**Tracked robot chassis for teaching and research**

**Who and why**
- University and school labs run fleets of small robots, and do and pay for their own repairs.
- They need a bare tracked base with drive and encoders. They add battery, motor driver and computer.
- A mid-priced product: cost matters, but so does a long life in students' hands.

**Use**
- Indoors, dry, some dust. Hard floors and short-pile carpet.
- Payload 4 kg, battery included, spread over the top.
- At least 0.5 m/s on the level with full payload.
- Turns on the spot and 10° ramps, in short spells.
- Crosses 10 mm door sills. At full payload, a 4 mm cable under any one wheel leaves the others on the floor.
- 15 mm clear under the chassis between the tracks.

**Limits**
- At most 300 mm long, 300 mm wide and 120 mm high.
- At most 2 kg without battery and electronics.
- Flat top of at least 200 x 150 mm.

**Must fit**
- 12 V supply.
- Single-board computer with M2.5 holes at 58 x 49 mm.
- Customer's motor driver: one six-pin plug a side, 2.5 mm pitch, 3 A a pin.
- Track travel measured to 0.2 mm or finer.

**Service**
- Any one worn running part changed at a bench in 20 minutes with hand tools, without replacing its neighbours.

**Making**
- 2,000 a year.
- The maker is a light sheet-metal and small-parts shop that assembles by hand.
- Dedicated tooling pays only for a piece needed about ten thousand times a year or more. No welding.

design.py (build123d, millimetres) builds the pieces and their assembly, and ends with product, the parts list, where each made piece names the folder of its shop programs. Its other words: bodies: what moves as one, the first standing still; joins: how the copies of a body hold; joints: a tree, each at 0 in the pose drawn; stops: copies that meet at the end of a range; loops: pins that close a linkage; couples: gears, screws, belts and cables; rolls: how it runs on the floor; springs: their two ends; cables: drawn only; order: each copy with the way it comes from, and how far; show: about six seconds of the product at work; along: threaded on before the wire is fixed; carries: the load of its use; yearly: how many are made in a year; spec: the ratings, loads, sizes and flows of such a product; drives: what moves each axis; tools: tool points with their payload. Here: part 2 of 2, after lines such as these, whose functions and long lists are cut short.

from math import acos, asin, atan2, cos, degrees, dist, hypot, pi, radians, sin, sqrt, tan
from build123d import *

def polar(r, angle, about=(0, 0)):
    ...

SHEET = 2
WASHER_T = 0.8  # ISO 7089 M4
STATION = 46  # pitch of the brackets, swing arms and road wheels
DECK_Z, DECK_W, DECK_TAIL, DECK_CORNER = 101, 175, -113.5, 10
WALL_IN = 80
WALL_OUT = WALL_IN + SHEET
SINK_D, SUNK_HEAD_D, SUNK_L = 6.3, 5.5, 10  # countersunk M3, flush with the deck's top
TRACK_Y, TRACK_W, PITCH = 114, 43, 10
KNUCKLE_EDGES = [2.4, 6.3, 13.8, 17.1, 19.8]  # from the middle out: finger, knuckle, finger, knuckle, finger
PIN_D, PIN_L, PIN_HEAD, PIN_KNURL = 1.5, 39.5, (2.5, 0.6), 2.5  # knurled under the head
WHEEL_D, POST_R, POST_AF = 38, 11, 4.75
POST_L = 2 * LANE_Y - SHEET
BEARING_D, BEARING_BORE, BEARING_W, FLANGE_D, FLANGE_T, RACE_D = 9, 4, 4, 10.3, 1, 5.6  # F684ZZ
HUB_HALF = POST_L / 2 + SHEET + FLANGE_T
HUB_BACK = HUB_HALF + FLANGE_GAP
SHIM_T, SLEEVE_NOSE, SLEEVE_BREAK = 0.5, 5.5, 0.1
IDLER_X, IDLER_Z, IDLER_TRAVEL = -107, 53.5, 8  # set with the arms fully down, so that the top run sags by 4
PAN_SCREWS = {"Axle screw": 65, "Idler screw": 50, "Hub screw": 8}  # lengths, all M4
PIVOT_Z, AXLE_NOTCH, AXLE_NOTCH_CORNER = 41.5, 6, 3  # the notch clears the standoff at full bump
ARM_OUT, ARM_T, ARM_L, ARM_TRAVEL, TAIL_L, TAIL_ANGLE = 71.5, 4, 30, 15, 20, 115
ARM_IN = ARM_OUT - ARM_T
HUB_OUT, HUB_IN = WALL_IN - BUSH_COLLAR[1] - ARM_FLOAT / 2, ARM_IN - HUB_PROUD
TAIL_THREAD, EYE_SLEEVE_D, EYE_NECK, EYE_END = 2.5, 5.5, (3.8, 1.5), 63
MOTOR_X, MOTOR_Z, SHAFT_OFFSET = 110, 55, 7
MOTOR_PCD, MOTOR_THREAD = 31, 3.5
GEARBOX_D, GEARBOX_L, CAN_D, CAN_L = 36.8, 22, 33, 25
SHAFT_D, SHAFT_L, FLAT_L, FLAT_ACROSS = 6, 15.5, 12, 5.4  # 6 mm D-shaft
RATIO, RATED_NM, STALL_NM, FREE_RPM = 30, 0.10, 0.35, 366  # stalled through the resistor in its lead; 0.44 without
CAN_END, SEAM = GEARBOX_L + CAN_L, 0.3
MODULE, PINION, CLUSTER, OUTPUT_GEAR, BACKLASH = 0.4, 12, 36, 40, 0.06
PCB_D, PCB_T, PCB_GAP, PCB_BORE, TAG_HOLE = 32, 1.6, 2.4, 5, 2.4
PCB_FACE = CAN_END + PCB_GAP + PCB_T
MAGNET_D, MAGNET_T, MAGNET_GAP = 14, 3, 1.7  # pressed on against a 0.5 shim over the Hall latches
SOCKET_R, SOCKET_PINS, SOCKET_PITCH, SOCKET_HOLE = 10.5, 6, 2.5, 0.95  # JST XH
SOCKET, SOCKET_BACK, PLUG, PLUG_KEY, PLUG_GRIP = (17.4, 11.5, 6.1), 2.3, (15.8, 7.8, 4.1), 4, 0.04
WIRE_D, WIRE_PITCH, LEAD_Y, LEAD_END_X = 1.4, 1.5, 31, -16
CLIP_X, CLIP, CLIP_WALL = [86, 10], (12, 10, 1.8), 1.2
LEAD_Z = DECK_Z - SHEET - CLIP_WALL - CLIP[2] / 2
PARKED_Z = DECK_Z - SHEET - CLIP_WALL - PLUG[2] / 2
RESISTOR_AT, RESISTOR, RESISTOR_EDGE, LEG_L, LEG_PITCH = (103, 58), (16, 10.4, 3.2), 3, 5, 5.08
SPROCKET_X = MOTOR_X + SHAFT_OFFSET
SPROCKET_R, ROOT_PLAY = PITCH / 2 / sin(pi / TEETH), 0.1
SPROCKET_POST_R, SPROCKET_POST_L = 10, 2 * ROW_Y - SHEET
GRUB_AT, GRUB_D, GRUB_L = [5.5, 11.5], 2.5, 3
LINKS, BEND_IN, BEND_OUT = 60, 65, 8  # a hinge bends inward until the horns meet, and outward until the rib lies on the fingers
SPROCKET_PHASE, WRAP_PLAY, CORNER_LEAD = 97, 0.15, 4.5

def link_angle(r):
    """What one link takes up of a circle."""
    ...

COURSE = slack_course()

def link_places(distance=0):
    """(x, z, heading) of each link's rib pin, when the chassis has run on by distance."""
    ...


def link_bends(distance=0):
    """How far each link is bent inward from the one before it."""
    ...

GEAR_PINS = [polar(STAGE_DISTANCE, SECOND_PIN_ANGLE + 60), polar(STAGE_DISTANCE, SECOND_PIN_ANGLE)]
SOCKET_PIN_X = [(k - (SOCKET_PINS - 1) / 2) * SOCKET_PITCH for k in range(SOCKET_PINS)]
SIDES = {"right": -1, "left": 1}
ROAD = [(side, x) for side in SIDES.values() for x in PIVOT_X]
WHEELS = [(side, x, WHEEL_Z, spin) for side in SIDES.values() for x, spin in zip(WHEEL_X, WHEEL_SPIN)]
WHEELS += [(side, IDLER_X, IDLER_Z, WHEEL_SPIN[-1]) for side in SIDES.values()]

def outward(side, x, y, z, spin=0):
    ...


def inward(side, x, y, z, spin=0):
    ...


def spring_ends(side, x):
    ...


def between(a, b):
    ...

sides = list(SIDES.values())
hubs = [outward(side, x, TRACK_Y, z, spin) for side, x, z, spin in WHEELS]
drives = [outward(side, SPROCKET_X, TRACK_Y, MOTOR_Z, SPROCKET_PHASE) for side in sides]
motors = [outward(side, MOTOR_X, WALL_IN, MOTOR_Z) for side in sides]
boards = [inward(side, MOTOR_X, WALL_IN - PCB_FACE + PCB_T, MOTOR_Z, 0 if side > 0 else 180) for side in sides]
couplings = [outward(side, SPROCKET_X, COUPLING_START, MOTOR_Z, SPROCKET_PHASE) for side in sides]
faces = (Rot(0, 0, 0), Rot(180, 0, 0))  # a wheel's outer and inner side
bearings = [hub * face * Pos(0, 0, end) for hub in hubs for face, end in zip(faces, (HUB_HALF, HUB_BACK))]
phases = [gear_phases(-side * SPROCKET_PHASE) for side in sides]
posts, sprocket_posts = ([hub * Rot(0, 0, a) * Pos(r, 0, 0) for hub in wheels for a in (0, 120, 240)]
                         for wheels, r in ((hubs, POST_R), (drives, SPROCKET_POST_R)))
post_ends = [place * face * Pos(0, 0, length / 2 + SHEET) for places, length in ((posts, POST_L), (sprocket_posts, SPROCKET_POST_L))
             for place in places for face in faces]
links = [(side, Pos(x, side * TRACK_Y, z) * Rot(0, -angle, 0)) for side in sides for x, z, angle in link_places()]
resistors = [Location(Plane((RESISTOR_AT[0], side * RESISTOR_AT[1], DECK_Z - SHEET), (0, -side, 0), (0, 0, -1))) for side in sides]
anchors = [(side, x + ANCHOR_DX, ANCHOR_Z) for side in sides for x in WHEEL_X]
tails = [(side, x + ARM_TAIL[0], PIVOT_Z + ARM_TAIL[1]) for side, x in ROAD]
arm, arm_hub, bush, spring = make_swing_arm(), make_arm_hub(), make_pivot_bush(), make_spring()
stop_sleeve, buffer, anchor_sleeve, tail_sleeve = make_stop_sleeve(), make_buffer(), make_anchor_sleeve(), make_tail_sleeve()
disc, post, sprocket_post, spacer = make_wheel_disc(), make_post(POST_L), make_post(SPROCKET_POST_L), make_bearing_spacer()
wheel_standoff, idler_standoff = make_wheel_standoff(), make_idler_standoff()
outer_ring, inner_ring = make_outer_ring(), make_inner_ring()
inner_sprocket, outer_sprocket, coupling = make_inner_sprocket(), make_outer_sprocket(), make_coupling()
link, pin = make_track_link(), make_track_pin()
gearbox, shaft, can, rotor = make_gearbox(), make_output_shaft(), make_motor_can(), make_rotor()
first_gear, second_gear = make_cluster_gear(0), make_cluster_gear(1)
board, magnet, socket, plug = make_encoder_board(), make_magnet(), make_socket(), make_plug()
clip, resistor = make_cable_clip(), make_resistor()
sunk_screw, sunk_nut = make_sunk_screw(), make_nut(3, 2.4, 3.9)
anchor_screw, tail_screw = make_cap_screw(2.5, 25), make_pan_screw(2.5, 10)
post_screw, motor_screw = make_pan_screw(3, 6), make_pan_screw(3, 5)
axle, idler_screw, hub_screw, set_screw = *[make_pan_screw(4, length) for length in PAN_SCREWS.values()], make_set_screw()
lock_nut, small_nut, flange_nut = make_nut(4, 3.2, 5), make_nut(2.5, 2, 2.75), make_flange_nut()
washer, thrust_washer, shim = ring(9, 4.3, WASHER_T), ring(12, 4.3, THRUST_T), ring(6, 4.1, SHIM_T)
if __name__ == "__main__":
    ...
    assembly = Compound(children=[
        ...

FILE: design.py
        *[inward(side, x, WALL_IN, z) * anchor_sleeve for side, x, z in anchors],  # Anchor sleeve
        *[inward(side, x, EYE_END, z) * small_nut for side, x, z in anchors],  # Anchor nut
        *[inward(side, x, ARM_IN, z) * tail_sleeve for side, x, z in tails],  # Tail sleeve
        *[inward(side, x, EYE_END, z) * tail_screw for side, x, z in tails],  # Tail screw
        *[between(*spring_ends(side, x)) * spring for side, x in ROAD],  # Spring

        *[hub * face * Pos(0, 0, POST_L / 2) * disc for hub in hubs for face in faces],  # Wheel disc
        *[place * outer_ring for place in bearings],  # Bearing outer ring
        *[place * inner_ring for place in bearings],  # Bearing inner ring
        *[place * Pos(0, 0, -POST_L / 2) * post for place in posts],  # Post
        *[place * Pos(0, 0, -SPROCKET_POST_L / 2) * sprocket_post for place in sprocket_posts],  # Sprocket post
        *[place * post_screw for place in post_ends],  # Post screw
        *[hub * Pos(0, 0, BEARING_W - HUB_BACK) * spacer for hub in hubs],  # Bearing spacer
        *[hub * Pos(0, 0, HUB_HALF) * shim for hub in hubs],  # Shim
        *[hub * Pos(0, 0, HUB_HALF + SHIM_T) * axle for hub in hubs[:8]],  # Axle screw
        *[hub * Pos(0, 0, HUB_HALF + SHIM_T) * idler_screw for hub in hubs[8:]],  # Idler screw
        *[outward(side, x, ARM_OUT, z) * wheel_standoff for side, x, z, _ in WHEELS[:8]],  # Wheel standoff
        *[inward(side, x, ARM_IN, z) * lock_nut for side, x, z, _ in WHEELS[:8]],  # Axle nut
        *[outward(side, IDLER_X, WALL_OUT, IDLER_Z) * idler_standoff for side in sides],  # Idler standoff
        *[inward(side, IDLER_X, WALL_IN, IDLER_Z) * flange_nut for side in sides],  # Idler nut

        *[motor * gearbox for motor in motors],  # Gearbox
        *[outward(side, SPROCKET_X, WALL_IN, MOTOR_Z, SPROCKET_PHASE) * shaft for side in sides],  # Output shaft
        *[motor * can for motor in motors],  # Motor can
        *[motor * Rot(0, 0, phase[0]) * rotor for motor, phase in zip(motors, phases)],  # Rotor
        *[motor * Pos(*GEAR_PINS[0]) * Rot(0, 0, phase[1]) * first_gear for motor, phase in zip(motors, phases)],  # First gear
        *[motor * Pos(*GEAR_PINS[1]) * Rot(0, 0, phase[2]) * second_gear for motor, phase in zip(motors, phases)],  # Second gear
        *[motor * Rot(0, 0, 30 + 60 * k) * Pos(MOTOR_PCD / 2, 0, SHEET) * motor_screw for motor in motors for k in range(6)],  # Motor screw
        *[place * board for place in boards],  # Encoder board
        *[place * Pos(0, 0, PCB_T + MAGNET_GAP) * magnet for place in boards],  # Magnet ring
        *[place * Pos(0, SOCKET_R, PCB_T) * socket for place in boards],  # Socket
        *[place * Pos(0, SOCKET_R + SOCKET_BACK, PCB_T + SOCKET[2] / 2) * plug for place in boards],  # Motor plug
        *[Pos(LEAD_END_X - PLUG[1], side * LEAD_Y, PARKED_Z) * Rot(180, 0, -90) * plug for side in sides],  # Driver plug
        *[Pos(x, side * LEAD_Y, DECK_Z - SHEET) * clip for side in sides for x in CLIP_X],  # Cable clip
        *[place * resistor for place in resistors],  # Resistor
        *[place * Pos(0, 0, -SHEET) * Rot(180, 0, 0) * sunk_screw for place in resistors],  # Resistor screw
        *[place * Pos(0, 0, RESISTOR[2]) * sunk_nut for place in resistors],  # Resistor nut

        *[place * coupling for place in couplings],  # Coupling
        *[place * Pos(FLAT_ACROSS - SHAFT_D / 2 + GRUB_L, 0, z) * Rot(0, 90, 0) * set_screw for place in couplings for z in GRUB_AT],  # Set screw
        *[hub * Pos(0, 0, -SPROCKET_POST_L / 2 - SHEET) * inner_sprocket for hub in drives],  # Inner sprocket
        *[hub * Pos(0, 0, SPROCKET_POST_L / 2) * outer_sprocket for hub in drives],  # Outer sprocket
        *[hub * Pos(0, 0, SPROCKET_POST_L / 2 + SHEET) * washer for hub in drives],  # Hub washer
        *[hub * Pos(0, 0, SPROCKET_POST_L / 2 + SHEET + WASHER_T) * hub_screw for hub in drives],  # Hub screw

        *[place * link for _, place in links],  # Track link
        *[place * outward(side, PITCH, KNUCKLE_EDGES[-1], 0) * pin for side, place in links],  # Track pin
    ])


# ---------------------------------------------------------------- product

def nth(name, k, per=1):
    """The copies of a piece that belong to unit k, when each unit has per of them."""
    return [f"{name}-{k * per + i + 1}" for i in range(per)]


def one(name, k):
    return f"{name}-{k + 1}"


def put(copies, way, travel):
    return {"put": copies if isinstance(copies, list) else [copies], "from": list(way), "travel": travel}


Y, CLOSING_TURN = [0, 1, 0], 40
bodies, joints, loops, joins, stops, springs, couples, drives, cables, order = {"frame": []}, [], [], [], [], [], [], [], [], []
wheel_names = [f"{hand} wheel {n + 1}" for hand in SIDES for n in range(4)] + [f"{hand} idler" for hand in SIDES]


def hinge(name, on, x, y, z, **more):
    joints.append({"name": name, "type": "hinge", "on": on, "moves": name, "at": [x, y, z], "axis": Y, **more})


def track_steps(s, side):
    """Each link is laid on over the last and pinned to it; the closing link is hooked in from inside the top run and swung up."""
    places, steps, first = link_places(), [], LINKS - round(COURSE[-1][3] / 2)
    for n in range(LINKS):
        k = (first + n) % LINKS
        x, z, angle = places[k]
        outside, ahead = polar(1, angle + 90), polar(5, angle - CLOSING_TURN)
        step = put(one("Track link", s * LINKS + k), (outside[0], 0, outside[1]), 10)
        if n == LINKS - 1:
            step = {"put": step["put"], "turn": {"at": [x, side * TRACK_Y, z], "axis": Y, "angle": CLOSING_TURN},
                    "path": [[ahead[0], 0, ahead[1]], [0, 0, -6], [0, side * (TRACK_W + 5), 0]]}
        steps.append(step)
        if n:
            steps.append(put(one("Track pin", s * LINKS + (k - 1) % LINKS), (0, side, 0), PIN_L + 2))
    return steps + [put(one("Track pin", s * LINKS + first - 1), (0, side, 0), PIN_L + 2)]


def lead(side):
    """Six wires from the encoder's plug up to the deck, through both clips, to the plug for the driver.
    The outermost, one of the motor's two, runs through the resistor."""
    y, z, back = side * (WALL_IN - PCB_FACE - SOCKET[2] / 2), MOTOR_Z + SOCKET_R + SOCKET_BACK + PLUG[1], [-1, 0, 0]
    wires = [{"d": WIRE_D, "finish": f"{colour} plastic", "through": [
        ["frame", [MOTOR_X + side * x, y, z], [0, 0, 1]],
        ["frame", [CLIP_X[0] + CLIP[0] / 2 + 1, side * LEAD_Y + x * WIRE_PITCH / SOCKET_PITCH, LEAD_Z], back],
        ["frame", [CLIP_X[1] - CLIP[0] / 2 - 1, side * LEAD_Y + x * WIRE_PITCH / SOCKET_PITCH, LEAD_Z], back],
        ["frame", [LEAD_END_X, side * LEAD_Y + x, PARKED_Z], back]]}
        for x, colour in zip(SOCKET_PIN_X[::-1], ("red", "blue", "yellow", "green", "black", "white"))]
    leg_y, leg_z = side * (RESISTOR_AT[1] + RESISTOR_EDGE - RESISTOR[0] - LEG_L), DECK_Z - SHEET - RESISTOR[2] / 2
    into, out_of = [["frame", [RESISTOR_AT[0] + way * LEG_PITCH / 2, leg_y, leg_z], [0, way * side, 0]] for way in (1, -1)]
    outer = wires.pop(0 if side > 0 else -1)
    start, *rest = outer["through"]
    return wires + [{**outer, "through": [start, into]}, {**outer, "through": [out_of, *rest]}]


for k, (side, x) in enumerate(ROAD):
    name = wheel_names[k].replace("wheel", "arm")
    bodies[name] = [one(piece, k) for piece in ("Swing arm", "Arm hub", "Tail sleeve", "Tail screw", "Axle screw", "Shim", "Bearing spacer", "Wheel standoff", "Axle nut")]
    bodies[name] += nth("Bearing inner ring", k, 2)
    hinge(name, "frame", x, side * (HUB_IN + HUB_OUT) / 2, PIVOT_Z, axis=[0, -1, 0], range=[0, ARM_TRAVEL])
    stops += [{"joint": name, "at": at, "between": [one("Swing arm", k), one("Buffer", k)]} for at in (0, ARM_TRAVEL)]
    joins.append([one("Arm hub", k), one("Swing arm", k), "press"])
    tail, anchor = spring_ends(side, x)
    springs.append({"copy": one("Spring", k), "from": ["frame", list(anchor)], "to": [name, list(tail)]})

for k, (side, x, z, _) in enumerate(WHEELS):
    name, out, back = wheel_names[k], (0, side, 0), (0, -side, 0)
    discs, outers, inners = (nth(piece, k, 2) for piece in ("Wheel disc", "Bearing outer ring", "Bearing inner ring"))
    screws = nth("Post screw", k, 6)
    axle_screw, axle_standoff = (one(piece, k % len(ROAD)) for piece in (("Axle screw", "Wheel standoff") if k < len(ROAD) else ("Idler screw", "Idler standoff")))
    bodies[name] = discs + outers + nth("Post", k, 3) + screws
    hinge(name, name.replace("wheel", "arm") if k < len(ROAD) else "frame", x, side * TRACK_Y, z)
    joins += [[a, b, "press"] for a, b in zip(outers, discs)]
    order.append({"group": name, "steps": [
        {"put": [discs[0]]}, put([outers[0], inners[0]], out, 10), put(nth("Post", k, 3), back, 10), put(screws[::2], out, 10),
        put(discs[1], back, 10), put(screws[1::2], back, 10), put(one("Bearing spacer", k), back, 20), put([outers[1], inners[1]], back, 10),
        put(one("Shim", k), out, 10), put(axle_screw, out, 70), put(axle_standoff, back, 50)]})

for s, (hand, side) in enumerate(SIDES.items()):
    out, back = (0, side, 0), (0, -side, 0)
    sprocket, rotor_name = f"{hand} sprocket", f"{hand} rotor"
    screws = nth("Post screw", len(WHEELS) + s, 6)
    bodies[sprocket] = [one(piece, s) for piece in ("Output shaft", "Coupling", "Inner sprocket", "Outer sprocket", "Hub washer", "Hub screw")]
    bodies[sprocket] += nth("Set screw", s, 2) + nth("Sprocket post", s, 3) + screws
    bodies[rotor_name] = [one("Rotor", s), one("Magnet ring", s)]
    hinge(sprocket, "frame", SPROCKET_X, side * WALL_OUT, MOTOR_Z)
    hinge(rotor_name, "frame", MOTOR_X, side * (WALL_IN - CAN_END), MOTOR_Z)
    for piece, (x, y) in zip(("First gear", "Second gear"), GEAR_PINS):
        bodies[f"{hand} {piece.lower()}"] = [one(piece, s)]
        hinge(f"{hand} {piece.lower()}", "frame", MOTOR_X + x, side * (WALL_IN - GEARBOX_L / 2), MOTOR_Z - side * y)
    train = [(sprocket, "Output shaft", OUTPUT_GEAR), (f"{hand} second gear", "Second gear", CLUSTER), (f"{hand} first gear", "First gear", CLUSTER), (rotor_name, "Rotor", 0)]
    for (slow, wheel, teeth), (fast, pinion, _) in zip(train, train[1:]):
        couples.append({"follows": fast, "drive": slow, "ratio": -teeth / PINION, "between": [one(pinion, s), one(wheel, s)], "unit": True})
    drives.append({"joint": sprocket, "by": [one("Motor can", s), one("Rotor", s)], "rated": RATED_NM, "peak": STALL_NM, "speed": FREE_RPM * 6, "brake": False})
    joins += [[one("Encoder board", s), one("Motor can", s), "solder"], [one("Socket", s), one("Encoder board", s), "solder"],
              [one("Magnet ring", s), one("Rotor", s), "press"], [one("Motor plug", s), one("Socket", s), "press"],
              *[[clip, "Deck-1", "glue"] for clip in nth("Cable clip", s, 2)]]
    chain, (above, sag_r, *_) = [f"{hand} link {k + 1}" for k in range(LINKS)], COURSE[-1]
    hinge(chain[-1], "frame", above[0], side * TRACK_Y, above[1])
    couples.append({"follows": chain[-1], "drive": sprocket, "ratio": link_angle(sag_r) / link_angle(SPROCKET_R),
                    "between": [one("Track link", s * LINKS + LINKS - 1), one("Outer sprocket", s)]})
    for k, ((x, z, _), bend) in enumerate(zip(link_places(), link_bends())):
        bodies[chain[k]] = [one("Track pin", s * LINKS + k), one("Track link", s * LINKS + k)]
        joins.append([*bodies[chain[k]], "press"])
        if k < LINKS - 1:
            hinge(chain[k], chain[k - 1], x, side * TRACK_Y, z, range=[-BEND_OUT - bend, BEND_IN - bend], limp=True)
        else:
            loops.append({"between": chain[-2:], "at": [x, side * TRACK_Y, z], "axis": Y})
    grub_way = (cos(radians(SPROCKET_PHASE)), 0, sin(radians(SPROCKET_PHASE)))
    order.append({"group": f"{hand} motor", "steps": [
        {"put": [one(piece, s) for piece in ("Gearbox", "Output shaft", "Second gear", "First gear", "Motor can", "Rotor")]},
        put(one("Encoder board", s), back, 15), put(one("Socket", s), back, 10), put(one("Magnet ring", s), back, 10)]})
    order.append({"group": sprocket, "steps": [
        {"put": [one("Outer sprocket", s)]}, put(nth("Sprocket post", s, 3), back, 10), put(screws[::2], out, 10),
        put(one("Inner sprocket", s), back, 10), put(screws[1::2], back, 10)]})
    order.append({"group": f"{hand} side", "steps": [
        {"put": [one("Side plate", s)]}, put(nth("Bracket", s, 3), back, 20), put(nth("Wall screw", s, 6), out, 15), put(nth("Wall nut", s, 6), back, 12),
        put(f"@{hand} motor", back, 30), put(nth("Motor screw", s, 6), out, 10),
        put(f"@{hand} idler", out, 20), put(one("Idler nut", s), back, 18),
        *[put(f"@{hand} stop {n + 1}", back, 25) for n in range(4)], put(nth("Stop nut", s, 4), out, 10),
        *[put(f"@{hand} arm {n + 1}", back, 30) for n in range(4)], put(nth("Pivot nut", s, 4), out, 10),
        put(nth("Anchor screw", s, 4), out, 30), put(nth("Anchor sleeve", s, 4), back, 30), put(nth("Tail sleeve", s, 4), back, 8),
        put(nth("Spring", s, 4), back, 12), put(nth("Tail screw", s, 4), back, 12), put(nth("Anchor nut", s, 4), back, 8),
        *[put(f"@{hand} wheel {n + 1}", out, 25) for n in range(4)], put(nth("Axle nut", s, 4), back, 12),
        put(one("Coupling", s), out, 20), put(nth("Set screw", s, 2), grub_way, 8), put("@" + sprocket, out, 25),
        put(one("Hub washer", s), out, 10), put(one("Hub screw", s), out, 12),
        *track_steps(s, side), put(one("Motor plug", s), (0, 0, 1), 10)]})
    cables += lead(side)
    for n in range(4):
        k = 4 * s + n
        order[:0] = [
            {"group": f"{hand} stop {n + 1}", "steps": [{"put": [one("Stop sleeve", k)]}, put(one("Buffer", k), out, 15), put(one("Stop screw", k), back, 25)]},
            {"group": f"{hand} arm {n + 1}", "steps": [
                {"put": [one("Swing arm", k)]}, put(one("Arm hub", k), out, 8),
                put(one("Pivot bush", k), out, 15), put(one("Pivot washer", k), back, 5), put(one("Pivot screw", k), back, 25)]}]

order += [{"put": ["Deck-1"]}, put(nth("Resistor", 0, 2), (0, 0, -1), 15), put(nth("Resistor screw", 0, 2), (0, 0, 1), 15),
          put(nth("Resistor nut", 0, 2), (0, 0, -1), 15), put("@right side", (0, 0, -1), 40), put("@left side", (0, 0, -1), 40)]
for row in range(2):  # the outer row first, while a spanner has room to come in from the middle
    order.append(put(nth("Deck screw", 0, 12)[row::2], (0, 0, 1), 15))
    order += [{"put": nth("Deck nut", s, 6)[row::2], "path": [[0, 0, -10], [0, -side * 15, 0], [0, 0, -85]]} for s, side in enumerate(SIDES.values())]
order += [put(nth("Cable clip", 0, 4), (0, 0, -1), 95), put(nth("Driver plug", 0, 2), (0, 0, -1), 95)]

SHOW_RUN, SHOW_STEP, RIDE = 18 * PITCH, PITCH / 4, 0.5
FREE_HINGES = (LINKS // 2, 3 * LINKS // 4)


def drive(distance):
    """Both tracks have run on by distance, and the arms, settled a little on their springs, lift in turn as over a bump."""
    move = {"roll": distance, **{name: -degrees(distance / (WHEEL_D / 2)) for name in wheel_names}}
    bends = [now - drawn for now, drawn in zip(link_bends(distance), link_bends())]
    for hand in SIDES:
        move[f"{hand} sprocket"] = -distance / PITCH * link_angle(SPROCKET_R)
        move.update({f"{hand} link {k + 1}": bends[k] for k in range(LINKS - 1) if k not in FREE_HINGES})
        move.update({f"{hand} arm {n + 1}": max(RIDE, ARM_TRAVEL * cos(pi * min(abs(distance / STATION - n - 0.5), 0.5))) for n in range(4)})
    return {name: round(value, 3) for name, value in move.items()}


keys = round(SHOW_RUN / SHOW_STEP)
show = [{"move": drive(k * SHOW_STEP), "seconds": round(3 / keys, 3), "steady": True} for k in [*range(1, keys), *range(keys, -1, -1)]]

ALU, STEEL, TURNED = "aluminium 5052-H32", "stainless steel", "free-cutting steel 11SMnPb30"
GEARMOTOR = f"DC motor 12 V 4 W with 37 mm spur gearbox {RATIO}:1"
BEARING = "flanged ball bearing F684ZZ 4 x 9 x 4"


def made(name, material, finish):
    return {name: {"folder": name.lower().replace(" ", "_"), "material": material, "finish": finish}}


product = {
    "name": "Tracked robot chassis",
    "yearly": 2000,
    "pieces": {
        **made("Deck", ALU, "aluminium"), **made("Side plate", ALU, "aluminium"), **made("Bracket", ALU, "aluminium"),
        **made("Swing arm", ALU, "aluminium"), **made("Arm hub", "brass C360", "brass"), **made("Pivot bush", TURNED, "nickel"),
        **made("Stop sleeve", "aluminium 6061-T6", "aluminium"), **made("Buffer", "rubber NBR", "black rubber"),
        **made("Spring", "stainless steel 304", STEEL), **made("Anchor sleeve", TURNED, "nickel"), **made("Tail sleeve", TURNED, "nickel"),
        **made("Wheel disc", ALU, "aluminium"), **made("Bearing spacer", TURNED, "nickel"),
        **made("Wheel standoff", TURNED, "nickel"), **made("Idler standoff", TURNED, "nickel"),
        **made("Inner sprocket", ALU, "aluminium"), **made("Outer sprocket", ALU, "aluminium"), **made("Coupling", "brass C360", "nickel"),
        **made("Track link", "ABS", "black plastic"), **made("Track pin", "stainless steel 304", STEEL), **made("Encoder board", "FR4", "green plastic"),
        **{name: {"bought": size, "finish": STEEL} for size, names in {
            "ISO4762 M4x12": ["Wall screw"], "ISO4762 M4x22": ["Pivot screw", "Stop screw"],
            "ISO4762 M2.5x25": ["Anchor screw"], "ISO7045 M2.5x10": ["Tail screw"],
            "ISO7045 M3x6": ["Post screw"], "ISO7045 M3x5": ["Motor screw"],
            "ISO4026 M2.5x3": ["Set screw"], "ISO7089 M4": ["Hub washer"],
            "ISO10511 M3": ["Deck nut", "Resistor nut"],
            "ISO10511 M4": ["Wall nut", "Pivot nut", "Stop nut", "Axle nut"], "ISO10511 M2.5": ["Anchor nut"]}.items() for name in names},
        **{name: {"bought": f"pan head screw JIS B 1111 M4 x {length}", "material": "stainless steel 304", "finish": STEEL,
                  "threads": [{"male": True, "d": 4, "pitch": 0.7, "from": [0, 0, 0], "to": [0, 0, -length]}]} for name, length in PAN_SCREWS.items()},
        **{name: {"bought": f"countersunk screw ISO 7046 M3 x {SUNK_L}", "material": "stainless steel 304", "finish": STEEL,
                  "threads": [{"male": True, "d": 3, "pitch": 0.5, "from": [0, 0, (3 - SINK_D) / 2], "to": [0, 0, -SUNK_L]}]}
           for name in ("Deck screw", "Resistor screw")},
        "Idler nut": {"bought": "serrated flange nut M4", "material": "stainless steel 304", "finish": STEEL,
                      "threads": [{"male": False, "d": 4, "pitch": 0.7, "from": [0, 0, 0], "to": [0, 0, 4.6]}]},
        "Pivot washer": {"bought": "large washer ISO 7093 4.3 x 12 x 1", "material": "stainless steel 304", "finish": STEEL},
        "Shim": {"bought": "shim washer 4 x 6 x 0.5", "material": "stainless steel 304", "finish": STEEL},
        **{name: {"bought": f"hexagon standoff M3 x {length}, female both ends", "material": "brass C360", "finish": "brass",
                  "threads": [{"male": False, "d": 3, "pitch": 0.5, "from": [0, 0, 0], "to": [0, 0, length]}]}
           for name, length in (("Post", POST_L), ("Sprocket post", SPROCKET_POST_L))},
        "Bearing outer ring": {"bought": BEARING, "material": "bearing steel 100Cr6", "finish": "steel", "grams": 0.8},
        "Bearing inner ring": {"bought": BEARING, "material": "bearing steel 100Cr6", "finish": "steel", "grams": 0.3},
        "Gearbox": {"bought": GEARMOTOR, "finish": "zinc steel", "grams": 60,
                    "threads": [{"male": False, "d": 3, "pitch": 0.5, "from": [*polar(MOTOR_PCD / 2, a), 0], "to": [*polar(MOTOR_PCD / 2, a), -MOTOR_THREAD]} for a in range(30, 360, 60)]},
        "Output shaft": {"bought": GEARMOTOR, "finish": "steel", "grams": 12},
        "First gear": {"bought": GEARMOTOR, "finish": "steel", "grams": 4},
        "Second gear": {"bought": GEARMOTOR, "finish": "steel", "grams": 5},
        "Motor can": {"bought": GEARMOTOR, "finish": "zinc steel", "grams": 50},
        "Rotor": {"bought": GEARMOTOR, "finish": "copper", "grams": 28},
        "Magnet ring": {"bought": "bonded ferrite encoder magnet 14 x 2 x 3, 26 poles", "finish": "black plastic", "grams": 1.6},
        "Socket": {"bought": "JST XH socket S6B-XH-A, 6 pins, 3 A", "finish": "white plastic", "grams": 0.5},
        "Motor plug": {"bought": "JST XH plug XHP-6, 3 A", "finish": "white plastic", "grams": 0.6},
        "Driver plug": {"bought": "JST XH cable plug XHP-6, 3 A", "finish": "white plastic", "grams": 0.6},
        "Cable clip": {"bought": "self-adhesive flat cable clip", "material": "PA6", "finish": "white plastic"},
        "Resistor": {"bought": "power resistor 1 ohm 30 W, TO-220, insulated back", "finish": "black plastic", "grams": 2},
    },
    # M4 screws are tightened to 1.5 N m, M3 to 0.7 and M2.5 to 0.4.
    "bodies": bodies, "joins": joins, "joints": joints, "loops": loops, "stops": stops, "springs": springs, "couples": couples, "drives": drives,
    # Battery, 7.5 A fuse, main switch, H-bridges and controller are the buyer's, and are no part of the chassis.
    # Motor rail: 12 V from an H-bridge, 0.36 A rated and 2.5 A stalled for each motor; the 1 ohm resistor in its lead
    # keeps the stall current within the plugs' 3 A.
    # Encoder rail: 3.3 to 5 V from the controller, 12 mA for each board.
    # Each side has one six-wire lead from its driver plug to the socket on its encoder board: red and white carry
    # the H-bridge's outputs to the motor tags, blue and black feed the two Hall latches, and yellow and green take
    # channels A and B to the controller's counter inputs. The H-bridge also brakes and cuts the motor.
    "cables": cables, "order": order,
    "rolls": {"along": [-1, 0, 0], "wheels": []},
    "tools": [{"on": "Deck-1", "at": [0, 0, DECK_Z], "payload_kg": 4}],
    "carries": [{"on": ["Deck-1"], "newtons": 40}],
    "spec": {"grams": 1600, "size": [273, 2 * TRACK_Y + TRACK_W, DECK_Z], "volts": 12,
             "mates": [[one("Side plate", s), f"PCD {MOTOR_PCD}"] for s in range(2)],
             "loads": [{"joint": f"{hand} sprocket", "newton_metres": STALL_NM} for hand in SIDES]},
    "show": show,
}
